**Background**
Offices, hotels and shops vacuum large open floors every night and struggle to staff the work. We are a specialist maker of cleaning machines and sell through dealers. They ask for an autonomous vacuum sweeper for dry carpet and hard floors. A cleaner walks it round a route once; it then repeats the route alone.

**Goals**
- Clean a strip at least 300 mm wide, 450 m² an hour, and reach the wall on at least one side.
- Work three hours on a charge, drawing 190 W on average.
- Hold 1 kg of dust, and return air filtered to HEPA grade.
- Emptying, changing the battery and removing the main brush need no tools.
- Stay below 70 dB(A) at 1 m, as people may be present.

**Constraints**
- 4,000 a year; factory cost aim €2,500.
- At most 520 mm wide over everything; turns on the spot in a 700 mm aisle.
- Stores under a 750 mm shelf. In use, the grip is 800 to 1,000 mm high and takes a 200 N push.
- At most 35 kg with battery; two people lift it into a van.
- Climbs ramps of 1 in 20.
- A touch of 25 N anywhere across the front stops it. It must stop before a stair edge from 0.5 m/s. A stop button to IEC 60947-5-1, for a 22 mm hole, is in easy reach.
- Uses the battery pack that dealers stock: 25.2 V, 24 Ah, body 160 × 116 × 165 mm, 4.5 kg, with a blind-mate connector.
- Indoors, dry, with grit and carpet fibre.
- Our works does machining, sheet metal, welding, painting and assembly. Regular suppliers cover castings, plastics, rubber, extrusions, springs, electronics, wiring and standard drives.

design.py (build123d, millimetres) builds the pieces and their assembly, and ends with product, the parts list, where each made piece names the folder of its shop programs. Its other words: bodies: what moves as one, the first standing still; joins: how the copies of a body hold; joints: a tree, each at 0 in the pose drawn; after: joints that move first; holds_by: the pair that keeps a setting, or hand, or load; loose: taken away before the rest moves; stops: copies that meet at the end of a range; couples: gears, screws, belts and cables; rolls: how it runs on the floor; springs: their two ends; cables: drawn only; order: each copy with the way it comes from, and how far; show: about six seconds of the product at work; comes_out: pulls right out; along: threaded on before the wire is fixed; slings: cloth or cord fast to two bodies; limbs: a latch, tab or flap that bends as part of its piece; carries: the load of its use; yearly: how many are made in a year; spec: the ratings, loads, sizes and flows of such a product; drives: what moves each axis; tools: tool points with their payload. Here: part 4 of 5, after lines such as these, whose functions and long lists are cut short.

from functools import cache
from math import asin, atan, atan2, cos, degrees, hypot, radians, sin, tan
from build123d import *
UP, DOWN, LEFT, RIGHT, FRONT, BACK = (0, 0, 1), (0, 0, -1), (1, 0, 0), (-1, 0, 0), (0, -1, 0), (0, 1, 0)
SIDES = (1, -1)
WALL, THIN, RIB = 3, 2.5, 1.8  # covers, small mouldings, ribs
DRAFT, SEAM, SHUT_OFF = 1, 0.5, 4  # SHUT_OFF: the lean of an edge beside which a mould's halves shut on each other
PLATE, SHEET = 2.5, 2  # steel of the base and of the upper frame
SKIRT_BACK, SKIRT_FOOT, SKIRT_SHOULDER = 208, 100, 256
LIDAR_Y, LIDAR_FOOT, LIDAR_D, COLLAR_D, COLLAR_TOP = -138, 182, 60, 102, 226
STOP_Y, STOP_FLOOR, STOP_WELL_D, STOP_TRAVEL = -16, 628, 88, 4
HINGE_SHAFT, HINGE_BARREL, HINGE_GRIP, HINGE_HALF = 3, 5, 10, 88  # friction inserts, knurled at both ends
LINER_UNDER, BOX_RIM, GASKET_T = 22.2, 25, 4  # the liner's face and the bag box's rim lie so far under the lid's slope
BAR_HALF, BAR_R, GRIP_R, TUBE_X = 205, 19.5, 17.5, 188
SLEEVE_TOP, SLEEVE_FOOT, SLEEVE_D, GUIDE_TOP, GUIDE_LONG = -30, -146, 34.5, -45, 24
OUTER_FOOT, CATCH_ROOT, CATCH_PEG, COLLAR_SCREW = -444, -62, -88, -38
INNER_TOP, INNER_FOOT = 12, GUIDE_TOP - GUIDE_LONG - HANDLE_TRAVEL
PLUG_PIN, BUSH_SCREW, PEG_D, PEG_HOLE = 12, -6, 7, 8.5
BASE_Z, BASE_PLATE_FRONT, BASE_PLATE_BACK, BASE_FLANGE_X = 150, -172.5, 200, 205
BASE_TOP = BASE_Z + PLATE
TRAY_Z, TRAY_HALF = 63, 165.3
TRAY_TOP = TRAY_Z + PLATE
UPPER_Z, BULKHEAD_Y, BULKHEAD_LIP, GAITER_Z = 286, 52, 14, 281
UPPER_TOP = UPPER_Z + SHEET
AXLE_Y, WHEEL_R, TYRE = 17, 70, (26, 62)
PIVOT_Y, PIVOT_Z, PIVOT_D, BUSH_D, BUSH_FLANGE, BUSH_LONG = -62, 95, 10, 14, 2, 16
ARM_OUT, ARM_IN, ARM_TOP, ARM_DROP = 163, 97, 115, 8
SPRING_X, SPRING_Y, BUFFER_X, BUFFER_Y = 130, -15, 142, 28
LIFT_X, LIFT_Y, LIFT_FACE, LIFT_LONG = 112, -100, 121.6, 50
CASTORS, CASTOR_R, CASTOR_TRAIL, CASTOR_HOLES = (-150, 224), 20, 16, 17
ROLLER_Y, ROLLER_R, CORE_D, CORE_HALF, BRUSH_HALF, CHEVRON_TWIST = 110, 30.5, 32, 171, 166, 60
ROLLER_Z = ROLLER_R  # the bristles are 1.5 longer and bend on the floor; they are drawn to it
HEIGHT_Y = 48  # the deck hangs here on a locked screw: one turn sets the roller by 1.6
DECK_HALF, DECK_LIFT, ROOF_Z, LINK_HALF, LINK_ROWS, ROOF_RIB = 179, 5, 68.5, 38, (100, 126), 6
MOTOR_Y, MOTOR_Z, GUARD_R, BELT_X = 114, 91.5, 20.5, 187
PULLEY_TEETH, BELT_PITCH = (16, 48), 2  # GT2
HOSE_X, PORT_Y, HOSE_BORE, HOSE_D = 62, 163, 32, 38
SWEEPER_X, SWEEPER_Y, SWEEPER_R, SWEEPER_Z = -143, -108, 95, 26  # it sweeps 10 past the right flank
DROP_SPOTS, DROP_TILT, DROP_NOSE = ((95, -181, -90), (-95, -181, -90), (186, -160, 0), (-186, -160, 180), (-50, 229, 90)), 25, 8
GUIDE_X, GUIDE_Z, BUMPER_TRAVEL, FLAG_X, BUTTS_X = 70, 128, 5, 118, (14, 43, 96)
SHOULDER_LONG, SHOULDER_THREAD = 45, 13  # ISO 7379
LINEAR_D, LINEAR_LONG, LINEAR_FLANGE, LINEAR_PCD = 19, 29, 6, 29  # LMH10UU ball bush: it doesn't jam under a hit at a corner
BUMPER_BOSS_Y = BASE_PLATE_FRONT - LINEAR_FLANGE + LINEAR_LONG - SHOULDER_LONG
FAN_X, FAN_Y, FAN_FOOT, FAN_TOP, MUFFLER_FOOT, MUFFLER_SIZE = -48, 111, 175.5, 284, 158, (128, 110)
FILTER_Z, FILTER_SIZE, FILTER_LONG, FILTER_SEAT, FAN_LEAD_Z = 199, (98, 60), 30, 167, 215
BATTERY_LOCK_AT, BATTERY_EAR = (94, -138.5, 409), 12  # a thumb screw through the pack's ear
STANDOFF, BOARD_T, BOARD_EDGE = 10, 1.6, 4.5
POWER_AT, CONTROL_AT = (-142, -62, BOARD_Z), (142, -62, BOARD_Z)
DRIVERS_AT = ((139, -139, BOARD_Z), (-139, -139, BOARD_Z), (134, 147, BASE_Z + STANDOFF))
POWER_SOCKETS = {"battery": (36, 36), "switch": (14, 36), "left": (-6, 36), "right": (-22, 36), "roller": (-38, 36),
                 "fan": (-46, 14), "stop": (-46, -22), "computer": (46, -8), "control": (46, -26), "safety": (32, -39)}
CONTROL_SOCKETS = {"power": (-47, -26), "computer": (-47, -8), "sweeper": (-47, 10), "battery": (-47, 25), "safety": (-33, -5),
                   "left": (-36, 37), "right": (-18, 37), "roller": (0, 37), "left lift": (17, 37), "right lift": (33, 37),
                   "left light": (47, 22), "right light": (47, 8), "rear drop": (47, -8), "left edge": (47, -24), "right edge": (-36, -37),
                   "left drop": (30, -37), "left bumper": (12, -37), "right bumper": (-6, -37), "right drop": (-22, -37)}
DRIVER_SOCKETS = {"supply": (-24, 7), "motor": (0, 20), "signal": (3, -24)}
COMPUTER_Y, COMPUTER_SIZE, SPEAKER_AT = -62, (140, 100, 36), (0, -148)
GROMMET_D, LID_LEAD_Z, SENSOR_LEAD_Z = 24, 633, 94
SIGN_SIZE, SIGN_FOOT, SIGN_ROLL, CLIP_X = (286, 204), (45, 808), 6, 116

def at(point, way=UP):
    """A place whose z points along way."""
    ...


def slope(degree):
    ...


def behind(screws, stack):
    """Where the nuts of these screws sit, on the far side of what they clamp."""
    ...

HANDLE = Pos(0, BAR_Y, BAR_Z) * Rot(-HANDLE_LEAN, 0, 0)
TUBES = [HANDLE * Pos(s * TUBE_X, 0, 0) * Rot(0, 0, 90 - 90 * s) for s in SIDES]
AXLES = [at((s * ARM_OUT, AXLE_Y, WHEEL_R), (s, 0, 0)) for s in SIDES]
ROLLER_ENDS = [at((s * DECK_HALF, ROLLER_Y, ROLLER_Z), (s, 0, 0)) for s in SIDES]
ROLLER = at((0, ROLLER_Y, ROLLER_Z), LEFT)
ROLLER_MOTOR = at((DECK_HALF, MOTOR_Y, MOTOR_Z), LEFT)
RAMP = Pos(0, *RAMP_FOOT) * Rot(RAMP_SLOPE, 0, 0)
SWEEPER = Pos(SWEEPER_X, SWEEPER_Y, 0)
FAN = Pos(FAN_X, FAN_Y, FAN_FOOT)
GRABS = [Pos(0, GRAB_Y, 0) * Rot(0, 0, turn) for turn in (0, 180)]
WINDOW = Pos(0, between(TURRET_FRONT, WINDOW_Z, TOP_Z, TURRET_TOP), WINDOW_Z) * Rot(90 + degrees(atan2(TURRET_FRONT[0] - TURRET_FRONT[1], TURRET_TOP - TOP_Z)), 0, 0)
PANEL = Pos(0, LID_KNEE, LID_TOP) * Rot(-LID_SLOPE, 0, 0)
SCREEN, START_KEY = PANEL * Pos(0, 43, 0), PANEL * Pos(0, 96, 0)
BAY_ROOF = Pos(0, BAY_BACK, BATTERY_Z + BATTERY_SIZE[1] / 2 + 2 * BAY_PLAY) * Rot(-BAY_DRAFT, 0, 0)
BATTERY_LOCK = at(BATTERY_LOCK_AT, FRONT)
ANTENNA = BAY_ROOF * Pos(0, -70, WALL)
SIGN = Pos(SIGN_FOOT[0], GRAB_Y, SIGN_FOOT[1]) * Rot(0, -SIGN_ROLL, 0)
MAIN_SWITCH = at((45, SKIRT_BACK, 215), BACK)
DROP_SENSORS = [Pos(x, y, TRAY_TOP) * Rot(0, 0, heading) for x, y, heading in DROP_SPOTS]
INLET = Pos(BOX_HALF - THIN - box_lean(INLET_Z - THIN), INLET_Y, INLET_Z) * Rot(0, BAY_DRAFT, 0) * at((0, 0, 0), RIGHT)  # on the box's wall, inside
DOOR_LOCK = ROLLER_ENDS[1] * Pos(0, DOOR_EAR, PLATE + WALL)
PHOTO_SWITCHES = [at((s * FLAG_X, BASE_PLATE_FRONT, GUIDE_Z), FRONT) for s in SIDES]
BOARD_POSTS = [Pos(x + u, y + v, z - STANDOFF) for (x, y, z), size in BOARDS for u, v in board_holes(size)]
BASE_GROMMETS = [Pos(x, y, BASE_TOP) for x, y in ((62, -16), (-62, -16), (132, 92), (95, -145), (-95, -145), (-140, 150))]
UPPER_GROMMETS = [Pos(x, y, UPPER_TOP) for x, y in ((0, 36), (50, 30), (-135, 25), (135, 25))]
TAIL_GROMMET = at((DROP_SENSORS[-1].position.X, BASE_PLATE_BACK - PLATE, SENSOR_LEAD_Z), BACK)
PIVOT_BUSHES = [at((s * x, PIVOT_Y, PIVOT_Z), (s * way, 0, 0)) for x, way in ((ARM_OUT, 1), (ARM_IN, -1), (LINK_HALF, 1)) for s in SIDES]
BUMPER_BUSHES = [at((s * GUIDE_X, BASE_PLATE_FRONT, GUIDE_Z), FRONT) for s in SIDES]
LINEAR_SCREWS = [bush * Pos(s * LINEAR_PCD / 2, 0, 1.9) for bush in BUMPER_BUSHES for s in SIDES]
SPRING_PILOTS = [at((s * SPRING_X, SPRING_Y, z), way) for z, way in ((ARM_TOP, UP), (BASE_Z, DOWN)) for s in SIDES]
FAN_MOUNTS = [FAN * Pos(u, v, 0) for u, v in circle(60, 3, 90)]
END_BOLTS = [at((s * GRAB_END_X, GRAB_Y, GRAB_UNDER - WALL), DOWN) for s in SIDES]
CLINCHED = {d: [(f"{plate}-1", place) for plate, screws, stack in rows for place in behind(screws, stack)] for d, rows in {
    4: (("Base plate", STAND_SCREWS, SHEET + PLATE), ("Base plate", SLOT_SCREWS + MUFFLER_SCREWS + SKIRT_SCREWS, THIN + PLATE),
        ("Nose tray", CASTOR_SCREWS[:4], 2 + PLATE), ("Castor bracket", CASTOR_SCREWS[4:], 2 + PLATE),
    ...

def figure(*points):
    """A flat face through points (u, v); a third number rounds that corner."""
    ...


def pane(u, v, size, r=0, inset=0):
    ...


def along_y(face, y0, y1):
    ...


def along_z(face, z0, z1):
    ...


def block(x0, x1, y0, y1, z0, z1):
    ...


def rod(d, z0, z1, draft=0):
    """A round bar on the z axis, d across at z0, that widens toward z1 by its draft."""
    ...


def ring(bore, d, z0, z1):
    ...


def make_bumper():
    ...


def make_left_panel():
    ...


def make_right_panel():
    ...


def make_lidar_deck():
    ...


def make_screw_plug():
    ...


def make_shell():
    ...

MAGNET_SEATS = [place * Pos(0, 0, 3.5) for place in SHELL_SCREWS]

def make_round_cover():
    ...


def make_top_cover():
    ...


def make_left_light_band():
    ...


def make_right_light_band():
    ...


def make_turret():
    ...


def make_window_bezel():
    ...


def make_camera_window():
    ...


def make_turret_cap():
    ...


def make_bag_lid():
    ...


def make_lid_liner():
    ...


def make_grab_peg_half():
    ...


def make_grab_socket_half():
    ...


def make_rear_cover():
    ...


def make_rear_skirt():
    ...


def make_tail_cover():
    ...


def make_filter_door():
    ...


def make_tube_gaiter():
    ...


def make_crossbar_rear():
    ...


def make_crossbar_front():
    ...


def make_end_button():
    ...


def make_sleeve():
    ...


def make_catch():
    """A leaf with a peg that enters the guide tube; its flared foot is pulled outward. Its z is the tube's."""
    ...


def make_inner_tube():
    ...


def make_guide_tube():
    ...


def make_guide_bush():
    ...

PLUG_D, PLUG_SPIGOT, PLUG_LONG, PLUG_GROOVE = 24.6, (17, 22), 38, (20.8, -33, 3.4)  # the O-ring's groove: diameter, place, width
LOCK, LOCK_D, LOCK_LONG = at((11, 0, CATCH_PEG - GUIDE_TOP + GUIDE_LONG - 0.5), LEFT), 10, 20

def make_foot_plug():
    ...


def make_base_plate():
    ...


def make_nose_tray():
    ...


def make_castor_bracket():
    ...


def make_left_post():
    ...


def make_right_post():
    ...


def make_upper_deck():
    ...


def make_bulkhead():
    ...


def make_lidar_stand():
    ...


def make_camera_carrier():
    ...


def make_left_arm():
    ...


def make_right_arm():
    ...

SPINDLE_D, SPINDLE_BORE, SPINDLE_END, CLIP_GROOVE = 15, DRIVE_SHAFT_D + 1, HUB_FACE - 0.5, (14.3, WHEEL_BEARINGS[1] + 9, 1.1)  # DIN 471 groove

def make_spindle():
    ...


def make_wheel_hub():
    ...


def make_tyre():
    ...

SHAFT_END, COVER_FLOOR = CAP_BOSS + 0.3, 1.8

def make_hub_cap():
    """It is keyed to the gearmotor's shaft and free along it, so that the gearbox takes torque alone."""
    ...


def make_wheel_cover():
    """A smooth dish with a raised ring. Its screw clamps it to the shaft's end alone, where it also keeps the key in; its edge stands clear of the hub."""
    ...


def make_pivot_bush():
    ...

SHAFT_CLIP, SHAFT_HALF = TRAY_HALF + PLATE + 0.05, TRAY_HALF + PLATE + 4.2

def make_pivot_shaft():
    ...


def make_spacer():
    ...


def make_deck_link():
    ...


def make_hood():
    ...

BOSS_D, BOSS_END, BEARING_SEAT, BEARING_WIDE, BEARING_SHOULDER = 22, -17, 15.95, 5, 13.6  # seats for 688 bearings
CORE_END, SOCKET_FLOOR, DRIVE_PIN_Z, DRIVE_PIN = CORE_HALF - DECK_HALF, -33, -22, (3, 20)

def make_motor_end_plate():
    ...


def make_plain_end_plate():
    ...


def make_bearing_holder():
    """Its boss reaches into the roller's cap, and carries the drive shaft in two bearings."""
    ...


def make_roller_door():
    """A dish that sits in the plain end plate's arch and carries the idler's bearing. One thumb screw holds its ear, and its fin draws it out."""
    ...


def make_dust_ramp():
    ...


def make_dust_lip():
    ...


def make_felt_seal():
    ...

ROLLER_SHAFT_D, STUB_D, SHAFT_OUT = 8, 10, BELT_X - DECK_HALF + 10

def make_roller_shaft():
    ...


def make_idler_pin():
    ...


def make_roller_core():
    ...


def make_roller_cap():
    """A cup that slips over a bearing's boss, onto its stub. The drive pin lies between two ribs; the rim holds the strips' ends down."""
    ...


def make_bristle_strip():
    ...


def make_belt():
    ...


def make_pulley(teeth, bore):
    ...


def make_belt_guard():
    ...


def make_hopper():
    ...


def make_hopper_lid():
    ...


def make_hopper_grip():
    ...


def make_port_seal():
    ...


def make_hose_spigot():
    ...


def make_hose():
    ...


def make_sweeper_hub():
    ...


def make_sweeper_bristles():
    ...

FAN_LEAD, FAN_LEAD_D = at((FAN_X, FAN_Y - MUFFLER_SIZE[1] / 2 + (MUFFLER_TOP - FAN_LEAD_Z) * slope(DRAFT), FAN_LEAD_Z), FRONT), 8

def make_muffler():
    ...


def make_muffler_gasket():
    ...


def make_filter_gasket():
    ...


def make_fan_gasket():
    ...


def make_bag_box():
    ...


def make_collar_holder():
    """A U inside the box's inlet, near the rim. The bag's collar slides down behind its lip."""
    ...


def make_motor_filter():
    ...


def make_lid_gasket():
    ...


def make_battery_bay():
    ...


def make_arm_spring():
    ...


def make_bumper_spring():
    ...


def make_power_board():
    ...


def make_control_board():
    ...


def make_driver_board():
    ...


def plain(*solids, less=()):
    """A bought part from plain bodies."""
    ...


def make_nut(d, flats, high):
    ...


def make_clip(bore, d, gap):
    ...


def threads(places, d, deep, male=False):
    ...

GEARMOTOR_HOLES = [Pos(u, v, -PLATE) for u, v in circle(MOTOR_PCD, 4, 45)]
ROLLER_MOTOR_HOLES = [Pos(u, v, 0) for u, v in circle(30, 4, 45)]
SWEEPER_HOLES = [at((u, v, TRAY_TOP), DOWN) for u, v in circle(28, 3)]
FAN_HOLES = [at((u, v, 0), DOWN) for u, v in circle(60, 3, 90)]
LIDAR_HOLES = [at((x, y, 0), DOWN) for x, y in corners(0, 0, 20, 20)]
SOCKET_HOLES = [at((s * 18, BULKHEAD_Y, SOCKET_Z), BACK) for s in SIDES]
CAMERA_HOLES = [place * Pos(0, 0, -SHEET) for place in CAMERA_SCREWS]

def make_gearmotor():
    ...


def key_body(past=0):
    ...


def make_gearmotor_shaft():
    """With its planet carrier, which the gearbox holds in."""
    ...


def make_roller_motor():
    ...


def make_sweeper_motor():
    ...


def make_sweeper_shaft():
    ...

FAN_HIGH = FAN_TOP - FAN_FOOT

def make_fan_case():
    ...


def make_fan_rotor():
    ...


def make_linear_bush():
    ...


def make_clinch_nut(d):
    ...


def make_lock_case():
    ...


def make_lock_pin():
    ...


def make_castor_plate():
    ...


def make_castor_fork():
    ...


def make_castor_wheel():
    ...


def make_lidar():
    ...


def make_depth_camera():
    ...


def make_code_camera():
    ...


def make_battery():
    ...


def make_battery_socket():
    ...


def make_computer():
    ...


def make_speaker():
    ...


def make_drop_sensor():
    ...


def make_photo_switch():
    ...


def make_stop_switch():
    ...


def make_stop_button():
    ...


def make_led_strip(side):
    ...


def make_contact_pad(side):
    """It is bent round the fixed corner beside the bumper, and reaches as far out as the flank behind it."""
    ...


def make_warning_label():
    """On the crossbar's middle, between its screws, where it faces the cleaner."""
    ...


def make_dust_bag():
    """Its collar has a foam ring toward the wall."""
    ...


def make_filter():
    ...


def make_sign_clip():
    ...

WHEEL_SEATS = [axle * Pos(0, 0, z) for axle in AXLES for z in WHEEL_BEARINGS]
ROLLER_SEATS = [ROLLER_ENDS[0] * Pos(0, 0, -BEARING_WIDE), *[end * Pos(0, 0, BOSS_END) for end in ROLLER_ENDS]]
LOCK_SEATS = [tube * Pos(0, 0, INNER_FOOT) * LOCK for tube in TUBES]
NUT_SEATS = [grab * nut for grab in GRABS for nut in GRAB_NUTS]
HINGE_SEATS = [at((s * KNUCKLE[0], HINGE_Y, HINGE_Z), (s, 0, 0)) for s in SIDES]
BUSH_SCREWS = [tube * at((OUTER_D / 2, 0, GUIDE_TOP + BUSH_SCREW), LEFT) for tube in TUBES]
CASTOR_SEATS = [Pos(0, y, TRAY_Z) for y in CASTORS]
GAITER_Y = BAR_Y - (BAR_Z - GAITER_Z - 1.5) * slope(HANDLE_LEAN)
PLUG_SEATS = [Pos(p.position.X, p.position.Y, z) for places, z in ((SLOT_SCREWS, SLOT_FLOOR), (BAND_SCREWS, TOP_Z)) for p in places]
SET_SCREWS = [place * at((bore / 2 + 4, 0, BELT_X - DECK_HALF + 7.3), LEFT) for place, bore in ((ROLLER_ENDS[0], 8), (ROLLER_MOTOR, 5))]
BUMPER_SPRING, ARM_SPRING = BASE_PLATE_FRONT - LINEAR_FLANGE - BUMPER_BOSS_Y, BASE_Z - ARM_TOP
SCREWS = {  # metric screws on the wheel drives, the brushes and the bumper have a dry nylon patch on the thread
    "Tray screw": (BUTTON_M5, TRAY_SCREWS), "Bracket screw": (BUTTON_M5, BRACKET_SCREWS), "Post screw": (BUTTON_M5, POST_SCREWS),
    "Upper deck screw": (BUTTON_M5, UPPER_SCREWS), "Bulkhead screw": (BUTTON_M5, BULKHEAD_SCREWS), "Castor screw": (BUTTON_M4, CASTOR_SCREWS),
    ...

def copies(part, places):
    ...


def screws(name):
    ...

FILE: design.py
if __name__ == "__main__":
    assembly = Compound(children=[
        make_base_plate(),  # Base plate-1
        make_nose_tray(),  # Nose tray-1
        make_castor_bracket(),  # Castor bracket-1
        make_left_post(),  # Left post-1
        make_right_post(),  # Right post-1
        make_upper_deck(),  # Upper deck-1
        make_bulkhead(),  # Bulkhead-1
        make_lidar_stand(),  # Lidar stand-1
        make_camera_carrier(),  # Camera carrier-1
        make_bumper(),  # Bumper-1
        make_left_panel(),  # Left panel-1
        make_right_panel(),  # Right panel-1
        make_lidar_deck(),  # Lidar deck-1
        *copies(make_screw_plug(), PLUG_SEATS),  # Screw plug
        make_shell(),  # Shell-1
        make_round_cover(),  # Round cover-1
        make_top_cover(),  # Top cover-1
        make_left_light_band(),  # Left light band-1
        make_right_light_band(),  # Right light band-1
        make_turret(),  # Turret-1
        WINDOW * Pos(0, 0, -1.2) * make_window_bezel(),  # Window bezel-1
        WINDOW * Pos(0, 0, -1.2) * make_camera_window(),  # Camera window-1
        make_turret_cap(),  # Turret cap-1
        make_bag_lid(),  # Bag lid-1
        make_lid_liner(),  # Lid liner-1
        PANEL * Pos(0, 0, -LINER_UNDER - GASKET_T) * make_lid_gasket(),  # Lid gasket-1
        *copies(make_grab_peg_half(), GRABS),  # Grab peg half
        *copies(make_grab_socket_half(), GRABS),  # Grab socket half
        make_rear_cover(),  # Rear cover-1
        make_rear_skirt(),  # Rear skirt-1
        make_tail_cover(),  # Tail cover-1
        at((FAN_X, SKIRT_BACK, FILTER_Z), BACK) * make_filter_door(),  # Filter door-1
        *copies(make_tube_gaiter(), [Pos(s * TUBE_X, GAITER_Y, GAITER_Z + 1.5) * Rot(0, 90 - 90 * s, 0) for s in SIDES]),  # Tube gaiter
        HANDLE * make_crossbar_front(),  # Crossbar front-1
        HANDLE * make_crossbar_rear(),  # Crossbar rear-1
        *copies(make_end_button(), [HANDLE * at((s * BAR_HALF, 0, 0), (s, 0, 0)) for s in SIDES]),  # End button
        *copies(make_sleeve(), TUBES),  # Sleeve
        *copies(make_catch(), TUBES),  # Catch
        *copies(make_inner_tube(), TUBES),  # Inner tube
        *copies(make_guide_tube(), TUBES),  # Guide tube
        *copies(make_guide_bush(), [tube * Pos(0, 0, GUIDE_TOP) for tube in TUBES]),  # Guide bush
        *copies(make_foot_plug(), [tube * Pos(0, 0, INNER_FOOT) for tube in TUBES]),  # Foot plug
        make_left_arm(),  # Left arm-1
        make_right_arm(),  # Right arm-1
        *copies(make_spindle(), AXLES),  # Spindle
        *copies(make_wheel_hub(), AXLES),  # Wheel hub
        *copies(make_tyre(), AXLES),  # Tyre
        *copies(make_hub_cap(), AXLES),  # Hub cap
        *copies(make_wheel_cover(), AXLES),  # Wheel cover
        *copies(make_pivot_bush(), PIVOT_BUSHES),  # Bush
        at((0, PIVOT_Y, PIVOT_Z), LEFT) * make_pivot_shaft(),  # Pivot shaft-1
        *copies(make_spacer(), [at((0, PIVOT_Y, PIVOT_Z), (s, 0, 0)) for s in SIDES]),  # Spacer
        *copies(make_arm_spring(), SPRING_PILOTS[:2]),  # Arm spring
        *copies(make_bumper_spring(), [bush * Pos(0, 0, LINEAR_FLANGE) for bush in BUMPER_BUSHES]),  # Bumper spring
        make_deck_link(),  # Deck link-1
        make_hood(),  # Hood-1
        make_motor_end_plate(),  # Motor end plate-1
        make_plain_end_plate(),  # Plain end plate-1
        ROLLER_ENDS[0] * make_bearing_holder(),  # Bearing holder-1
        ROLLER_ENDS[1] * make_roller_door(),  # Roller door-1
        *copies(make_felt_seal(), ROLLER_ENDS),  # Felt seal
        ROLLER_ENDS[0] * make_roller_shaft(),  # Roller shaft-1
        ROLLER_ENDS[1] * make_idler_pin(),  # Idler pin-1
        ROLLER * make_roller_core(),  # Roller core-1
        *copies(make_roller_cap(), ROLLER_ENDS),  # Roller cap
        RAMP * make_dust_ramp(),  # Dust ramp-1
        RAMP * make_dust_lip(),  # Dust lip-1
        make_belt_guard(),  # Belt guard-1
        make_hopper(),  # Hopper-1
        make_hopper_lid(),  # Hopper lid-1
        make_hopper_grip(),  # Hopper grip-1
        Pos(HOSE_X, PORT_Y) * make_port_seal(),  # Port seal-1
        Pos(HOSE_X, PORT_Y, ROOF_Z) * make_hose_spigot(),  # Hose spigot-1
        SWEEPER * Pos(0, 0, SWEEPER_Z) * make_sweeper_hub(),  # Sweeper hub-1
        make_muffler(),  # Muffler-1
        make_muffler_gasket(),  # Muffler gasket-1
        at((FAN_X, FILTER_SEAT, FILTER_Z), BACK) * make_filter_gasket(),  # Filter gasket-1
        FAN * Pos(0, 0, FAN_HIGH) * make_fan_gasket(),  # Fan gasket-1
        make_bag_box(),  # Bag box-1
        INLET * make_collar_holder(),  # Collar holder-1
        make_motor_filter(),  # Motor filter-1
        make_battery_bay(),  # Battery bay-1
        Pos(POWER_AT) * make_power_board(),  # Power board-1
        Pos(CONTROL_AT) * make_control_board(),  # Control board-1
        *copies(make_driver_board(), [Pos(middle) for middle in DRIVERS_AT]),  # Driver board
        *copies(make_gearmotor(), AXLES),  # Wheel motor
        *copies(make_gearmotor_shaft(), AXLES),  # Wheel motor shaft
        *copies(plain(ring(SPINDLE_D, 20.4, 0, 9)), WHEEL_SEATS),  # Wheel bearing inner
        *copies(plain(ring(20.8, 32, 0, 9)), WHEEL_SEATS),  # Wheel bearing outer
        *copies(make_clip(CLIP_GROOVE[0], 20, 2), [axle * Pos(0, 0, CLIP_GROOVE[1] + 0.05) for axle in AXLES]),  # Circlip
        *copies(plain(key_body()), AXLES),  # Wheel key
        *copies(make_clip(8, 16, 7), [at((s * SHAFT_CLIP, PIVOT_Y, PIVOT_Z), (s, 0, 0)) * Rot(0, 0, 90) for s in SIDES]),  # E-clip

        *copies(plain(rod(20, 0, -ARM_SPRING), rod(6, 0, 6)), [Pos(s * BUFFER_X, BUFFER_Y, BASE_Z) for s in SIDES]),  # Buffer
        *copies(plain(rod(8, LIFT_FACE, LIFT_FACE + LIFT_LONG)), [Pos(s * LIFT_X, LIFT_Y) for s in SIDES]),  # Lift switch
        *copies(make_nut(8, 13, 4), [Pos(s * LIFT_X, LIFT_Y, z) for z in (BASE_TOP, BASE_Z - 4) for s in SIDES]),  # Lift switch nut
        *copies(make_castor_plate(), CASTOR_SEATS),  # Castor plate
        *copies(make_castor_fork(), CASTOR_SEATS),  # Castor fork
        *copies(make_castor_wheel(), [at((0, y + CASTOR_TRAIL, CASTOR_R), LEFT) for y in CASTORS]),  # Castor wheel
        *copies(plain(rod(10, 0, -3)), [BAY_ROOF * Pos(s * 45, -137) for s in SIDES]),  # Rubber pad
        *copies(plain(ring(ROLLER_SHAFT_D, 10.6, 0, BEARING_WIDE)), ROLLER_SEATS),  # Roller bearing inner
        *copies(plain(ring(11, 16, 0, BEARING_WIDE)), ROLLER_SEATS),  # Roller bearing outer
        ROLLER_ENDS[0] * at((-DRIVE_PIN[1] / 2, 0, DRIVE_PIN_Z), LEFT) * plain(rod(DRIVE_PIN[0], 0, DRIVE_PIN[1])),  # Drive pin-1
        DOOR_LOCK * plain(rod(4, -8, 0), rod(16, 0, 3.5)),  # Thumb screw-1
        *copies(make_bristle_strip(), [ROLLER * Rot(0, 0, turn) for turn in range(0, 360, 90)]),  # Bristle strip
        ROLLER_MOTOR * make_roller_motor(),  # Roller motor-1
        ROLLER_MOTOR * plain(rod(5, -19.9, BELT_X - DECK_HALF + 10)),  # Roller motor shaft-1
        ROLLER_MOTOR * make_pulley(PULLEY_TEETH[0], 5),  # Motor pulley-1
        ROLLER_ENDS[0] * make_pulley(PULLEY_TEETH[1], 8),  # Roller pulley-1
        *copies(plain(rod(3, 0, -4)), SET_SCREWS),  # Set screw
        *copies(plain(rod(3, 0, -3)), BUSH_SCREWS),  # Bush screw
        make_belt(),  # Belt-1
        make_hose(),  # Hose-1
        SWEEPER * make_sweeper_motor(),  # Sweeper motor-1
        SWEEPER * make_sweeper_shaft(),  # Sweeper motor shaft-1
        SWEEPER * Pos(0, 0, SWEEPER_Z) * make_sweeper_bristles(),  # Sweeper bristles-1
        FAN * make_fan_case(),  # Fan-1
        FAN * make_fan_rotor(),  # Fan rotor-1
        *copies(plain(rod(15, 0, -15), rod(4, 0, 7), less=[rod(4, -15, -8)]), FAN_MOUNTS),  # Fan mount
        make_dust_bag(),  # Dust bag-1
        make_filter(),  # Filter-1
        *copies(plain(rod(8, 0, -SHOULDER_THREAD), rod(PIVOT_D - 0.03, 0, SHOULDER_LONG), rod(16, SHOULDER_LONG, SHOULDER_LONG + 7), less=[rod(5.5, SHOULDER_LONG + 3, 60)]),
                [at((s * GUIDE_X, BUMPER_BOSS_Y, GUIDE_Z), BACK) for s in SIDES]),  # Shoulder screw
        *copies(plain(ring(8, 9, 0, -12)), [at((s * GUIDE_X, BUMPER_BOSS_Y, GUIDE_Z), BACK) for s in SIDES]),  # Insert
        *copies(make_linear_bush(), BUMPER_BUSHES),  # Linear bush
        *copies(make_nut(4, 7, 3.2), behind(LINEAR_SCREWS, 1.9 + PLATE)),  # Linear bush nut
        *copies(make_clinch_nut(4), [place for plate, place in CLINCHED[4]]),  # Small clinch nut
        *copies(make_clinch_nut(5), [place for plate, place in CLINCHED[5]]),  # Large clinch nut
        *copies(make_clinch_nut(6), [place for plate, place in CLINCHED[6]]),  # Height clinch nut
        Pos(0, HEIGHT_Y, BASE_TOP + 4) * make_nut(6, 10, 5.2),  # Height lock nut-1
        BATTERY_LOCK * plain(ring(5, 6, 0, -8)),  # Battery insert-1
        BATTERY_LOCK * plain(rod(5, -8, BATTERY_EAR), rod(20, BATTERY_EAR, BATTERY_EAR + 4)),  # Battery screw-1
        *copies(plain(rod(6, 0, 3)), MAGNET_SEATS),  # Magnet
        *copies(make_nut(6, 10, 5.2), NUT_SEATS),  # Grab nut
        *copies(plain(ring(6.4, 12, 0, 1.6)), END_BOLTS),  # End washer
        *copies(plain(rod(HINGE_SHAFT, SEAM - HINGE_GRIP, 20)), HINGE_SEATS),  # Hinge shaft
        *copies(plain(rod(HINGE_BARREL, 0, 36), less=[rod(HINGE_SHAFT - 0.03, 0, 20.1)]), HINGE_SEATS),  # Hinge barrel
        *copies(plain(rod(4, 0, 26)), [tube * at((0, -13, COLLAR_SCREW), BACK) for tube in TUBES]),  # Sleeve pin
        *copies(plain(rod(4, 0, 18)), [tube * at((0, -9, INNER_FOOT + PLUG_PIN), BACK) for tube in TUBES]),  # Plug pin
        *copies(plain(Solid.make_torus(11.65, 1.25)), [tube * Pos(0, 0, INNER_FOOT + PLUG_GROOVE[1] + PLUG_GROOVE[2] / 2) for tube in TUBES]),  # Friction ring
        *copies(make_lock_case(), LOCK_SEATS),  # Lock case
        *copies(make_lock_pin(), LOCK_SEATS),  # Lock pin
        make_battery(),  # Battery-1
        make_battery_socket(),  # Battery socket-1
        Pos(0, LIDAR_Y, LIDAR_FOOT) * make_lidar(),  # Lidar-1
        make_depth_camera(),  # Depth camera-1
        make_code_camera(),  # Code camera-1
        Pos(0, COMPUTER_Y, UPPER_TOP) * make_computer(),  # Computer-1
        Pos(*SPEAKER_AT, UPPER_TOP) * make_speaker(),  # Speaker-1
        ANTENNA * plain(along_z(pane(0, 0, (96, 21), 2), 0, 2)),  # Antenna-1
        *copies(make_drop_sensor(), DROP_SENSORS),  # Drop sensor
        *copies(make_photo_switch(), PHOTO_SWITCHES),  # Bumper switch
        Pos(0, STOP_Y, STOP_FLOOR) * make_stop_switch(),  # Stop switch-1
        Pos(0, STOP_Y, STOP_FLOOR) * make_stop_button(),  # Stop button-1
        Pos(0, STOP_Y, STOP_FLOOR - THIN - 4) * make_nut(22, 26, 4),  # Stop switch nut-1
        SCREEN * plain(along_z(pane(0, 0, (112, 78), 4), 0, 1.5), block(-50, 50, -30, 30, -6, 0)),  # Touchscreen-1
        START_KEY * plain(along_z(pane(0, 0, (40, 18), 8), 0, 2)),  # Start key-1
        MAIN_SWITCH * plain(block(-10.5, 10.5, -7.5, 7.5, 0, 2), block(-9.5, 9.5, -6.35, 6.35, -11, 0), block(-3.9, 3.9, -2.4, 2.4, -17, -11),
                            along_y(figure((-8.3, 2), (8.3, 2), (8.3, 5), (-8.3, 3)), -5, 5)),  # Main switch-1
        make_led_strip(1),  # Left light strip-1
        make_led_strip(-1),  # Right light strip-1
        make_contact_pad(1),  # Left contact pad-1
        make_contact_pad(-1),  # Right contact pad-1
        HANDLE * make_warning_label(),  # Warning label-1
        *copies(plain(ring(3, 4.2, 0, STANDOFF)), BOARD_POSTS),  # Standoff
        *copies(plain(ring(20, GROMMET_D + 0.8, -6, 0), ring(20, 28, 0, 1.5)), BASE_GROMMETS + UPPER_GROMMETS + [TAIL_GROMMET]),  # Grommet
        FAN_LEAD * plain(ring(5, FAN_LEAD_D + 0.6, -4, 0), ring(5, 11, 0, 1.5)),  # Lead grommet-1
        make_sign_clip(),  # Sign clip-1
        SIGN * plain(along_y(pane(0, SIGN_SIZE[1] / 2, SIGN_SIZE, 3), -0.4, 0.4)),  # Sign-1
        *screws("Tray screw"),  # Tray screw
        *screws("Bracket screw"),  # Bracket screw
        *screws("Post screw"),  # Post screw
        *screws("Upper deck screw"),  # Upper deck screw
        *screws("Bulkhead screw"),  # Bulkhead screw
        *screws("Castor screw"),  # Castor screw
        *screws("Panel screw"),  # Panel screw
        *screws("Spring pilot"),  # Spring pilot
        *screws("Spindle screw"),  # Spindle screw
        *screws("Hub cap screw"),  # Hub cap screw
        *screws("Axle screw"),  # Axle screw
        *screws("Link screw"),  # Link screw
        *screws("Hood screw"),  # Hood screw
        *screws("Holder screw"),  # Holder screw
        *screws("Motor screw"),  # Motor screw
        *screws("Guard screw"),  # Guard screw
        *screws("Sweeper screw"),  # Sweeper screw
        *screws("Brush screw"),  # Brush screw
        *screws("Sensor screw"),  # Sensor screw
        *screws("Switch screw"),  # Switch screw
        *screws("Board screw"),  # Board screw
        *screws("Lidar screw"),  # Lidar screw
        *screws("Stand screw"),  # Stand screw
        *screws("Lidar deck screw"),  # Lidar deck screw
        *screws("Muffler screw"),  # Muffler screw
        *screws("Mount screw"),  # Mount screw
        *screws("Box screw"),  # Box screw
        *screws("Computer screw"),  # Computer screw
        *screws("Speaker screw"),  # Speaker screw
        *screws("Bay screw"),  # Bay screw
        *screws("Socket screw"),  # Socket screw
        *screws("Shell screw"),  # Shell screw
        *screws("Rear cover screw"),  # Rear cover screw
        *screws("Skirt screw"),  # Skirt screw
        *screws("Duct screw"),  # Duct screw
        *screws("Door screw"),  # Door screw
        *screws("Foot bolt"),  # Foot bolt
        *screws("End bolt"),  # End bolt
        *screws("Top screw"),  # Top screw
        *screws("Cap screw"),  # Cap screw
        *screws("Band screw"),  # Band screw
        *screws("Camera screw"),  # Camera screw
        *screws("Carrier screw"),  # Carrier screw
        *screws("Liner screw"),  # Liner screw
        *screws("Tube screw"),  # Tube screw
        *screws("Crossbar screw"),  # Crossbar screw
        *screws("Linear bush screw"),  # Linear bush screw
        *screws("Tail screw"),  # Tail screw
        *screws("Height screw"),  # Height screw
    ])


# ---- The product

def made(name, material, finish, **more):
    return {name: {"folder": name.lower().replace(" ", "_"), "material": material, "finish": finish, **more}}


def bought(name, finish, material, grams, **more):
    return {"bought": name, "finish": finish, "material": material, "grams": grams, **more}


def each(name, *numbers):
    return [f"{name}-{n}" for n in numbers]


def first(name, count):
    return each(name, *range(1, count + 1))


def put(what, way=None, travel=30, **more):
    return {"put": [what] if isinstance(what, str) else what, **({"from": list(way), "travel": travel} if way else {}), **more}


def drive_in(name, *numbers, lift=0, then=None):
    """Steps for these screws, or for all of the name: one for each way that they come from. lift and then: a way round a corner."""
    ways = {}
    for n, place in enumerate(SCREWS[name][1], 1):
        if n in numbers or not numbers:
            ways.setdefault(tuple(round(v, 4) + 0 for v in place.z_axis.direction), []).append(f"{name}-{n}")
    if then:
        return [put(names, path=[[lift * v for v in way], then]) for way, names in ways.items()]
    return [put(names, way, float(SCREWS[name][0].split("x")[1]) + 2) for way, names in ways.items()]


def clinch_in(plate):
    """Steps for a plate's self-clinching nuts: one for each side that they are pressed from."""
    ways = {}
    for d, nuts in CLINCHED.items():
        for n, (carrier, place) in enumerate(nuts, 1):
            if carrier == plate:
                ways.setdefault(tuple(round(v, 4) + 0 for v in place.z_axis.direction), []).append(f"{CLINCH_NAMES[d]}-{n}")
    return [put(names, way, 5) for way, names in ways.items()]


def group(name, *steps):
    return {"group": name, "steps": list(steps)}


def cable(d, colour, *points, ends=("frame", "frame")):
    """A cable along these points, its corners rounded to 3.5 diameters."""
    spots = [Vector(*p) for p in points]
    ways = [(b - a).normalized() for a, b in zip(spots, spots[1:])]
    through = [(spots[0], ways[0])]
    for spot, come, go in zip(spots[1:], ways, ways[1:]):
        reach = 3.5 * d * slope(come.get_angle(go) / 2)
        through += [(spot - come * reach, come), (spot + go * reach, go)]
    through.append((spots[-1], ways[-1]))
    rows = [["frame", [round(v, 2) for v in spot], [round(v, 3) for v in way]] for spot, way in through]
    rows[0][0], rows[-1][0] = ends
    return {"d": d, "finish": f"{colour} rubber", "through": rows}


def socket(middle, offset, z):
    """From a board's socket straight up to z."""
    return [(middle[0] + offset[0], middle[1] + offset[1], height) for height in (middle[2] + BOARD_T, z)]


def power(name, z):
    return socket(POWER_AT, POWER_SOCKETS[name], z)


def control(name, z):
    return socket(CONTROL_AT, CONTROL_SOCKETS[name], z)


def driver(k, name, z):
    return socket(DRIVERS_AT[k], DRIVER_SOCKETS[name], z)


def sensor(k, z):
    """From a drop sensor's top straight up to z."""
    return [(*DROP_SPOTS[k][:2], height) for height in (TRAY_TOP + 16, z)]


DARK, BLACK, WHITE, BLUE, COATED, ZINC = "#2f343a plastic", "#101113 plastic", "#f1f2f4 plastic", "#1c74d9 plastic", "black paint", "zinc steel"
WHEEL_MOTOR = "brushless planetary gear motor 42 mm, 24 V 40 W, 25:1, keyed 10 mm shaft, Hall sensors and encoder"
ROLLER_DRIVE = "brushless motor 42 mm, 24 V 50 W, 3600 rpm, Hall sensors"
SWEEPER_MOTOR = "spur gear motor 37 mm, 24 V 4 W, 30:1"
BLOWER = "brushless vacuum motor with fan, 24 V 110 W, 18000 rpm, with driver"
CASTOR = "swivel castor 40 mm, plate 46 x 46, 20 kg"
TORQUE_HINGE = "torque hinge 5 x 36, 0.32 N m, knurled barrel and knurled shaft end, spring clips inside"
LOCK_PLUNGER = "spring plunger M10 x 20 with 6 mm pin, 5 mm stroke, 8 to 16 N, with thread lock"
STOP_SWITCH = "emergency stop push button 22 mm, latching, 2 NC, 24 V 3 A"
ALONG_TUBES = [round(v, 4) for v in HANDLE.z_axis.direction]
ACROSS_BAR = [round(v, 4) for v in HANDLE.y_axis.direction]
ALONG_BOX = [round(v, 4) for v in INLET.y_axis.direction]
HANDS = (("left", 1, 1, "Left"), ("right", 2, -1, "Right"))
CLINCH_NAMES = {4: "Small clinch nut", 5: "Large clinch nut", 6: "Height clinch nut"}
DOOR_TURNS, DOOR_TRAVEL = 2520, 90
CASTOR_NAMES = (("front", 1, CASTORS[0]), ("rear", 2, CASTORS[1]))
PORTS_X, PORTS_Y, PORTS_Z = COMPUTER_SIZE[0] / 2, COMPUTER_Y + COMPUTER_SIZE[1] / 2, UPPER_TOP + 24
STANDOFFS = first("Standoff", len(BOARD_POSTS))
GROMMETS = first("Grommet", len(BASE_GROMMETS + UPPER_GROMMETS) + 1)


def wheel_drive(hand, n, s, title):
    out, inward = (s, 0, 0), (-s, 0, 0)
    rings = lambda k: [f"Wheel bearing inner-{k}", f"Wheel bearing outer-{k}"]
    return [group(f"{hand} wheel", put(f"Wheel hub-{n}"), put(f"Tyre-{n}", out, 50),
                  put(rings(2 * n - 1), inward), put(rings(2 * n), out)),
            group(f"{hand} drive", put(f"{title} arm-1"), put(f"Bush-{n}", out), put(f"Bush-{n + 2}", inward), *drive_in("Spring pilot", n),
                  put([f"Wheel motor-{n}", f"Wheel motor shaft-{n}"], inward, 80), put(f"Spindle-{n}", out, 70), *drive_in("Spindle screw", *range(4 * n - 3, 4 * n + 1)),
                  put(f"Wheel key-{n}", (0, s, 0), 6), put(f"@{hand} wheel", out, 50), put(f"Circlip-{n}", out, 20), put(f"Hub cap-{n}", out, 20),
                  *drive_in("Hub cap screw", *range(3 * n - 2, 3 * n + 1)), put(f"Wheel cover-{n}", out, 10), *drive_in("Axle screw", n))]


def post(hand, n, s, title):
    down = [-v for v in ALONG_TUBES]
    return [group(f"{hand} slider", put(f"Foot plug-{n}"), put(f"Friction ring-{n}", down), put([f"Lock case-{n}", f"Lock pin-{n}"], (-s, 0, 0)),
                  put(f"Inner tube-{n}", ALONG_TUBES), put(f"Plug pin-{n}", ACROSS_BAR)),
            group(f"{hand} post", put(f"{title} post-1"), put(f"Guide tube-{n}", (s, 0, 0)), *clinch_in(f"{title} post-1"),
                  put(f"Guide bush-{n}", ALONG_TUBES), put(f"Bush screw-{n}", (s, 0, 0), 6),
                  put(f"@{hand} slider", down, 470))]


def top_fittings(hand, n, s, title):
    back = (0, s, 0)
    return [group(f"{hand} light", put(f"{title} light band-1"), put(f"{title} light strip-1", DOWN, 10)),
            group(f"{hand} grab", put(f"Grab peg half-{n}"), put(each("Grab nut", 2 * n - 1, 2 * n), [-v for v in back], 15), put(f"Grab socket half-{n}", [-v for v in back]))]


product = {
    "name": "Whiz i autonomous vacuum sweeper",
    "yearly": 4000,
    "pieces": {
        **{k: v for name in ("Base plate", "Nose tray", "Castor bracket", "Left post", "Right post", "Upper deck", "Bulkhead", "Guide tube")
           for k, v in made(name, "mild steel S235", COATED).items()},
        **{k: v for name in ("Lidar stand", "Camera carrier", "Deck link", "Motor end plate", "Plain end plate", "Dust ramp")
           for k, v in made(name, "mild steel S235", ZINC).items()},
        **{k: v for name in ("Bumper", "Left panel", "Right panel", "Rear cover", "Rear skirt", "Tail cover", "Filter door", "Sleeve", "Belt guard", "Hopper", "Hopper lid", "Hose spigot")
           for k, v in made(name, "ABS", DARK).items()},
        **{k: v for name in ("Top cover", "Turret", "Turret cap", "Bag lid", "Lid liner") for k, v in made(name, "PC-ABS", DARK).items()},
        **{k: v for name in ("Grab peg half", "Grab socket half", "Crossbar front", "Crossbar rear", "Wheel hub", "Wheel cover", "Bearing holder", "Roller door", "Roller cap", "Sweeper hub")
           for k, v in made(name, "PA6-GF30", DARK).items()},
        **{k: v for name in ("Lid gasket", "Muffler gasket", "Fan gasket", "Motor filter") for k, v in made(name, "foam", "black foam").items()},
        **{k: v for name in ("Power board", "Control board", "Driver board") for k, v in made(name, "FR4", "green").items()},
        **made("Shell", "ABS", WHITE), **made("Round cover", "ABS", WHITE), **made("Lidar deck", "ABS", BLACK), **made("Screw plug", "TPE", DARK),
        **made("Left light band", "PC", "#1e8fff plastic"), **made("Right light band", "PC", "#1e8fff plastic"),
        **made("Window bezel", "ABS", "chrome"), **made("Camera window", "PC", BLACK),
        **made("End button", "ABS", BLUE), **made("Catch", "ABS", BLUE, flexible=True), **made("Hopper grip", "ABS", BLUE),
        **made("Inner tube", "aluminium 6061-T6", "dark grey anodised aluminium"), **made("Guide bush", "acetal (POM)", BLACK), **made("Foot plug", "aluminium 6061-T6", "aluminium"),
        **made("Tube gaiter", "rubber EPDM", "black rubber"), **made("Bush", "acetal (POM)", WHITE), **made("Spacer", "acetal (POM)", WHITE),
        **made("Spindle", "steel C45", "blackened steel"), **made("Pivot shaft", "free-cutting steel 11SMnPb30", ZINC), **made("Roller shaft", "stainless steel 303", "stainless steel"),
        **made("Tyre", "TPU", "#26282b rubber"), **made("Hub cap", "sintered steel", "steel"), **made("Idler pin", "stainless steel 303", "stainless steel"),
        **made("Arm spring", "spring steel", "blackened steel"), **made("Bumper spring", "stainless steel 304", "stainless steel"),
        **made("Hood", "aluminium 6063-T6", "black anodised aluminium"), **made("Roller core", "aluminium 6061-T6", "aluminium"), **made("Felt seal", "felt", "grey felt"),
        **made("Port seal", "felt", "grey felt"), **made("Dust lip", "rubber EPDM", "black rubber"),
        **made("Left arm", "structural steel S355", ZINC), **made("Right arm", "structural steel S355", ZINC),
        **made("Muffler", "PP", "grey plastic"), **made("Battery bay", "PC-ABS V0", BLACK),
        **made("Bag box", "PP-GF30", "grey plastic"), **made("Collar holder", "PP-GF30", "grey plastic"), **made("Filter gasket", "foam", "black foam"),
        **{name: {"bought": kind} for name, (kind, places) in SCREWS.items()},
        "Wheel motor": bought(WHEEL_MOTOR, "black paint", "steel", 850, threads=threads(GEARMOTOR_HOLES, 4, 10)),
        "Wheel motor shaft": bought(WHEEL_MOTOR, "steel", "steel", 48, threads=threads([Pos(0, 0, SHAFT_END)], 4, 11)),
        "Roller motor": bought(ROLLER_DRIVE, "black paint", "steel", 530, threads=threads(ROLLER_MOTOR_HOLES, 3, 6)),
        "Roller motor shaft": bought(ROLLER_DRIVE, "steel", "steel", 6),
        "Sweeper motor": bought(SWEEPER_MOTOR, ZINC, "steel", 180, threads=threads(SWEEPER_HOLES, 3, 6)),
        "Sweeper motor shaft": bought(SWEEPER_MOTOR, "steel", "steel", 10, threads=threads([at((0, 0, SWEEPER_Z + WALL), DOWN)], 3, 10)),
        "Fan": bought(BLOWER, ZINC, "steel", 560, threads=threads(FAN_HOLES, 4, 9)),
        "Fan rotor": bought(BLOWER, "aluminium", "aluminium", 90),
        "Fan mount": bought("rubber mount 15 x 15, M4 male and female", "black rubber", "rubber", 7,
                            threads=threads([at((0, 0, 0), DOWN)], 4, 7, True) + threads([at((0, 0, -15), DOWN)], 4, 7)),
        "Wheel bearing inner": bought("BEARING 6002-2RS", "steel", "steel", 10), "Wheel bearing outer": bought("BEARING 6002-2RS", "steel", "steel", 20),
        "Roller bearing inner": {"bought": "BEARING 688"}, "Roller bearing outer": {"bought": "BEARING 688"}, "Drive pin": {"bought": "ISO2338 3x20"},
        "Thumb screw": bought("knurled thumb screw DIN 653 M4 x 8", ZINC, "steel", 6, threads=threads([Pos(0, 0, 0)], 4, 8, True)),
        "Circlip": bought("circlip DIN 471 15 x 1", "blackened steel", "spring steel", 1, flexible=True),
        "Wheel key": bought("parallel key DIN 6885 B 3 x 3 x 10", "steel", "steel", 0.7), "E-clip": {"bought": "DIN6799 8"}, "Set screw": {"bought": "ISO4026 M3x4"},
        "Buffer": bought("rubber buffer 20 x 35, M6 stud", "black rubber", "rubber", 20, threads=threads([at((0, 0, 0), DOWN)], 6, 6, True)),
        "Lift switch": bought("inductive proximity switch M8, flush, 2 mm, 10 to 30 V", "nickel", "brass", 18,
                              threads=[{"male": True, "d": 8, "pitch": 1, "from": [0, 0, LIFT_FACE], "to": [0, 0, LIFT_FACE + LIFT_LONG]}]),
        "Lift switch nut": {"bought": "ISO4035 M8x1"}, "Height lock nut": {"bought": "ISO4032 M6"},
        "Castor plate": bought(CASTOR, ZINC, "steel", 55), "Castor fork": bought(CASTOR, ZINC, "steel", 60), "Castor wheel": bought(CASTOR, "grey rubber", "TPU", 25),
        "Rubber pad": {"bought": "FOOT 10x3"},
        "Bristle strip": bought("nylon chevron strip brush 332 x 14 on a 12 mm foot", "#1c74d9 plastic", "PA6", 17),
        "Sweeper bristles": bought("nylon side brush 190, two bundles", BLACK, "PA6", 10),
        "Motor pulley": bought("timing pulley GT2 16 teeth, bore 5", "aluminium", "aluminium", 4, threads=threads([at((6.8, 0, BELT_X - DECK_HALF + 7.3), LEFT)], 3, 4.3)),
        "Roller pulley": bought("timing pulley GT2 48 teeth, bore 8", "aluminium", "aluminium", 20, threads=threads([at((8.3, 0, BELT_X - DECK_HALF + 7.3), LEFT)], 3, 4.3)),
        "Belt": bought("timing belt GT2 x 6, 188 long", "black rubber", "rubber", 3),
        "Hose": bought("wire-reinforced PU suction hose 32 x 520 with a straight and an elbow cuff", "grey rubber", "TPU", 165, flexible=True),
        "Dust bag": bought("fleece dust bag 4 L with slide-in collar and flap valve", "white fabric", "fabric", 40),
        "Filter": bought("HEPA filter cassette 98 x 60 x 30", WHITE, "PP", 45),
        "Shoulder screw": bought("shoulder screw ISO 7379 10 x 45, M8", "blackened steel", "steel", 42, threads=threads([Pos(0, 0, 0)], 8, SHOULDER_THREAD, True)),
        "Linear bush": bought("flanged linear ball bush LMH10UU", "steel", "steel", 52), "Linear bush nut": {"bought": "ISO4032 M4"},
        **{name: {"bought": f"CLINCH M{d}"} for d, name in CLINCH_NAMES.items()}, "Battery insert": {"bought": "INSERT M5x8"},
        "Battery screw": bought("knurled thumb screw DIN 653 M5 x 20", ZINC, "steel", 13, threads=threads([Pos(0, 0, BATTERY_EAR)], 5, BATTERY_EAR + 8, True)),
        "Insert": {"bought": "INSERT M8x12"}, "Magnet": {"bought": "MAGNET 6x3"}, "Grab nut": {"bought": "ISO4032 M6"}, "End washer": {"bought": "ISO7089 M6"},
        "Hinge shaft": bought(TORQUE_HINGE, "steel", "steel", 1), "Hinge barrel": bought(TORQUE_HINGE, "steel", "steel", 4),
        "Bush screw": {"bought": "ISO4026 M3x3"}, "Sleeve pin": {"bought": "ISO2338 4x26"}, "Plug pin": {"bought": "ISO2338 4x18"},
        "Friction ring": {"bought": "ORING 20.8x2.5"},
        "Lock case": bought(LOCK_PLUNGER, "blackened steel", "steel", 7, threads=threads([Pos(0, 0, 0)], LOCK_D, LOCK_LONG, True)),
        "Lock pin": bought(LOCK_PLUNGER, "steel", "steel", 2),
        "Battery": bought("lithium-ion battery pack 25.2 V 24 Ah with protection circuit, thermistor and SMBus gauge", BLACK, "PC-ABS V0", 4500),
        "Battery socket": bought("blind-mate battery connector 30 V 40 A, 4 signal contacts, its nose floating 1 mm", BLACK, "PBT-GF30 V0", 35, threads=threads(SOCKET_HOLES, 3, 7)),
        "Lidar": bought("2D lidar sensor 270 deg, 10 m, 12 V 4 W", BLACK, "aluminium", 250, threads=threads(LIDAR_HOLES, 3, 7)),
        "Depth camera": bought("3D depth camera module, USB 5 V 2 W", BLACK, "aluminium", 45, threads=threads(CAMERA_HOLES[2:], 3, 6)),
        "Code camera": bought("2D camera module, USB 5 V 1 W", BLACK, "aluminium", 10, threads=threads(CAMERA_HOLES[:2], 3, 6)),
        "Computer": bought("fanless navigation computer with LTE modem, 12 V 15 W", "aluminium", "aluminium", 620),
        "Speaker": bought("speaker 40 mm, 8 ohm 2 W", BLACK, "steel", 35), "Antenna": bought("self-adhesive LTE antenna 96 x 21", BLACK, "PET", 6),
        "Drop sensor": bought("time-of-flight drop sensor 5 V, 18 deg field, window at 25 deg", BLACK, "ABS", 6), "Bumper switch": bought("slotted photo sensor 5 V", BLACK, "PBT-GF30", 3),
        "Stop switch": bought(STOP_SWITCH, BLACK, "PA6", 30, threads=[{"male": True, "d": 22, "pitch": 1, "from": [0, 0, 0], "to": [0, 0, -42]}]),
        "Stop button": bought(STOP_SWITCH, "#d8232a plastic", "PC", 12),
        "Stop switch nut": bought("panel nut M22 x 1", BLACK, "PA6", 2, threads=[{"male": False, "d": 22, "pitch": 1, "from": [0, 0, 0], "to": [0, 0, 4]}]),
        "Touchscreen": bought("touch display 4.3 inch, 5 V 1.5 W", BLACK, "glass", 90), "Start key": bought("self-adhesive membrane key 40 x 18", BLUE, "PET", 2),
        "Main switch": {"bought": "SWITCH rocker"},
        "Left light strip": bought("side-emitting LED strip 12 V 2 W, left", WHITE, "PET", 4),
        "Right light strip": bought("side-emitting LED strip 12 V 2 W, right", WHITE, "PET", 4),
        "Left contact pad": bought("self-adhesive contact pad 54 x 150 x 8, trips at 15 N, with end resistor, left", "black rubber", "rubber", 60),
        "Right contact pad": bought("self-adhesive contact pad 54 x 150 x 8, trips at 15 N, with end resistor, right", "black rubber", "rubber", 60),
        "Warning label": bought("self-adhesive warning label 96 x 27, 'Stuck? Never push on: it tips'", "#f2c11d plastic", "PET", 1),
        "Standoff": {"bought": "STANDOFF M3x10"}, "Grommet": bought("rubber cable grommet 24 / 20", "black rubber", "rubber", 2),
        "Lead grommet": bought("rubber cable grommet 8 / 5", "black rubber", "rubber", 0.3),
        "Sign clip": bought("clip-on sign holder", "clear", "PC", 45, prop=True), "Sign": bought("laminated sign card 286 x 204", "#e9e86a plastic", "PET", 30, prop=True),
    },
    "bodies": {
        "frame": ["Base plate-1"],
        **{f"{hand} arm": [f"{title} arm-1", *each("Bush", n, n + 2), f"Spring pilot-{n}", f"Wheel motor-{n}", f"Spindle-{n}", f"Circlip-{n}",
                           *each("Spindle screw", *range(4 * n - 3, 4 * n + 1)), *each("Wheel bearing inner", 2 * n - 1, 2 * n)] for hand, n, s, title in HANDS},
        **{f"{hand} wheel": [*[f"{name}-{n}" for name in ("Wheel hub", "Tyre", "Hub cap", "Wheel motor shaft", "Wheel key", "Wheel cover", "Axle screw")],
                             *each("Hub cap screw", *range(3 * n - 2, 3 * n + 1)), *each("Wheel bearing outer", 2 * n - 1, 2 * n)] for hand, n, s, title in HANDS},
        **{f"{end} fork": [f"Castor fork-{n}"] for end, n, y in CASTOR_NAMES},
        **{f"{end} castor": [f"Castor wheel-{n}"] for end, n, y in CASTOR_NAMES},
        "deck": ["Deck link-1", "Hood-1", "Motor end plate-1", "Plain end plate-1", "Roller motor-1", "Belt-1", "Belt guard-1", "Hose spigot-1", *each("Bush", 5, 6),
                 "Dust ramp-1", "Dust lip-1", "Bearing holder-1", "Felt seal-1", f"Small clinch nut-{len(CLINCHED[4])}", *first("Roller bearing outer", 2),
                 *first("Link screw", 4), *first("Hood screw", 6), *first("Holder screw", 2), *first("Motor screw", 4), *first("Guard screw", 2)],
        "roller shaft": ["Roller shaft-1", "Drive pin-1", "Roller pulley-1", "Set screw-1", *first("Roller bearing inner", 2)],
        "roller": ["Roller core-1", *first("Roller cap", 2), *first("Bristle strip", 4)],
        "roller door": ["Roller door-1", "Felt seal-2", "Roller bearing outer-3"],
        "idler": ["Idler pin-1", "Roller bearing inner-3"],
        "thumb screw": ["Thumb screw-1"],
        "roller rotor": ["Roller motor shaft-1", "Motor pulley-1", "Set screw-2"],
        "hopper": ["Hopper-1", "Hopper lid-1", "Hopper grip-1", "Port seal-1"],
        "sweeper": ["Sweeper motor shaft-1", "Sweeper hub-1", "Sweeper bristles-1", "Brush screw-1"],
        "impeller": ["Fan rotor-1"],
        "bumper": ["Bumper-1", *first("Insert", 2), *first("Shoulder screw", 2)],
        "handle": ["Crossbar front-1", "Crossbar rear-1", "Warning label-1", *[copy for name in ("Inner tube", "Sleeve", "Catch", "End button", "Foot plug", "Friction ring", "Plug pin",
                                                                            "Lock case", "Sleeve pin", "Tube screw", "Crossbar screw") for copy in first(name, 2)]],
        **{f"{hand} lock": [f"Lock pin-{n}"] for hand, n, s, title in HANDS},
        "bag": ["Dust bag-1"],
        "lid": ["Bag lid-1", "Lid liner-1", "Lid gasket-1", "Touchscreen-1", "Start key-1", *first("Liner screw", 4), *first("Hinge barrel", 2)],
        "button": ["Stop button-1"],
        "round cover": ["Round cover-1", *first("Magnet", 4)],
        "battery": ["Battery-1"],
        "battery screw": ["Battery screw-1"],
    },
    "joins": [
        # Plastics are welded by ultrasound; foam, felt and pads are self-adhesive
        *[join for hand, n, s, title in HANDS for join in (
            [f"Bush-{n}", f"{title} arm-1", "press"], [f"Bush-{n + 2}", f"{title} arm-1", "press"], [f"Bush-{n + 4}", "Deck link-1", "press"],
            [f"Tyre-{n}", f"Wheel hub-{n}", "overmould"], [f"Insert-{n}", "Bumper-1", "press"],
            [f"Guide tube-{n}", f"{title} post-1", "weld"], [f"Guide bush-{n}", f"Guide tube-{n}", "press"], [f"Catch-{n}", f"Sleeve-{n}", "weld"],
            [f"Sleeve pin-{n}", f"Inner tube-{n}", "press"], [f"Plug pin-{n}", f"Inner tube-{n}", "press"], [f"Tube gaiter-{n}", f"Guide tube-{n}", "press"],
            [f"Grab peg half-{n}", f"Grab socket half-{n}", "weld"], [f"Hinge shaft-{n}", "Turret cap-1", "press"], [f"Hinge barrel-{n}", "Bag lid-1", "press"],
            [f"{title} light strip-1", f"{title} light band-1", "glue"], [f"{title} light band-1", "Top cover-1", "glue"],
            [f"Roller bearing outer-{n}", "Bearing holder-1", "press"], [f"Roller bearing inner-{n}", "Roller shaft-1", "press"],
            [f"Roller cap-{n}", "Roller core-1", "glue"], [f"Spacer-{n}", "Pivot shaft-1", "snap"],
            [f"Rubber pad-{n}", "Battery bay-1", "glue"], [f"Screw plug-{n + 4}", "Top cover-1", "press"])],
        ["Roller bearing outer-3", "Roller door-1", "press"], ["Roller bearing inner-3", "Idler pin-1", "press"], ["Drive pin-1", "Roller shaft-1", "press"],
        ["Pivot shaft-1", "Nose tray-1", "press"], ["Felt seal-1", "Bearing holder-1", "glue"], ["Felt seal-2", "Roller door-1", "glue"],
        *[[f"Wheel bearing outer-{n}", f"Wheel hub-{(n + 1) // 2}", "press"] for n in range(1, 5)],
        *[[f"Wheel bearing inner-{n}", f"Spindle-{(n + 1) // 2}", "press"] for n in range(1, 5)],
        *[[copy, "Roller core-1", "glue"] for copy in first("Bristle strip", 4)],
        *[[copy, "Round cover-1", "glue"] for copy in first("Magnet", 4)],
        *[[copy, "Lidar deck-1", "press"] for copy in first("Screw plug", 4)],
        *[[f"{CLINCH_NAMES[d]}-{n}", plate, "press"] for d, nuts in CLINCHED.items() for n, (plate, place) in enumerate(nuts, 1)],
        *[[copy, "Base plate-1", "press"] for copy in STANDOFFS[-4:] + GROMMETS[:6]],
        *[[copy, "Upper deck-1", "press"] for copy in STANDOFFS[:-4] + GROMMETS[6:-1]],
        [GROMMETS[-1], "Castor bracket-1", "press"], ["Collar holder-1", "Bag box-1", "weld"], ["Motor filter-1", "Bag box-1", "rests"],
        ["Hopper lid-1", "Hopper-1", "weld"], ["Hopper grip-1", "Hopper-1", "glue"], ["Port seal-1", "Hopper lid-1", "glue"],
        ["Hose spigot-1", "Hood-1", "glue"], ["Hose-1", "Bag box-1", "press"], ["Sweeper bristles-1", "Sweeper hub-1", "glue"],
        ["Dust lip-1", "Dust ramp-1", "glue"], ["Lead grommet-1", "Muffler-1", "press"], ["Battery insert-1", "Battery bay-1", "press"],
        ["Muffler gasket-1", "Upper deck-1", "glue"], ["Filter gasket-1", "Muffler-1", "press"], ["Fan gasket-1", "Fan-1", "glue"], ["Lid gasket-1", "Lid liner-1", "glue"],
        ["Touchscreen-1", "Bag lid-1", "glue"], ["Start key-1", "Bag lid-1", "glue"], ["Window bezel-1", "Turret-1", "glue"], ["Camera window-1", "Turret-1", "glue"],
        ["Left contact pad-1", "Left panel-1", "glue"], ["Right contact pad-1", "Right panel-1", "glue"], ["Warning label-1", "Crossbar rear-1", "glue"],
        ["Antenna-1", "Battery bay-1", "glue"], ["Main switch-1", "Rear skirt-1", "press"], ["Sign clip-1", "Grab peg half-1", "clamp"], ["Sign-1", "Sign clip-1", "clamp"],
    ],
    "joints": [
        *[{"name": f"{hand} arm", "type": "hinge", "on": "frame", "moves": f"{hand} arm", "at": [s * SPRING_X, PIVOT_Y, PIVOT_Z], "axis": RIGHT,
           "range": [0, ARM_DROP]} for hand, n, s, title in HANDS],
        *[{"name": f"{hand} wheel", "type": "hinge", "on": f"{hand} arm", "moves": f"{hand} wheel", "at": [s * (ARM_OUT + sum(TYRE) / 2), AXLE_Y, WHEEL_R], "axis": LEFT}
          for hand, n, s, title in HANDS],
        *[{"name": f"{end} swivel", "type": "hinge", "on": "frame", "moves": f"{end} fork", "at": [0, y, TRAY_Z - 9], "axis": UP} for end, n, y in CASTOR_NAMES],
        *[{"name": f"{end} castor", "type": "hinge", "on": f"{end} fork", "moves": f"{end} castor", "at": [0, y + CASTOR_TRAIL, CASTOR_R], "axis": LEFT} for end, n, y in CASTOR_NAMES],
        {"name": "deck", "type": "hinge", "on": "frame", "moves": "deck", "at": [0, PIVOT_Y, PIVOT_Z], "axis": LEFT, "range": [0, DECK_LIFT]},
        {"name": "roller", "type": "hinge", "on": "deck", "moves": "roller shaft", "at": [DECK_HALF, ROLLER_Y, ROLLER_Z], "axis": LEFT},
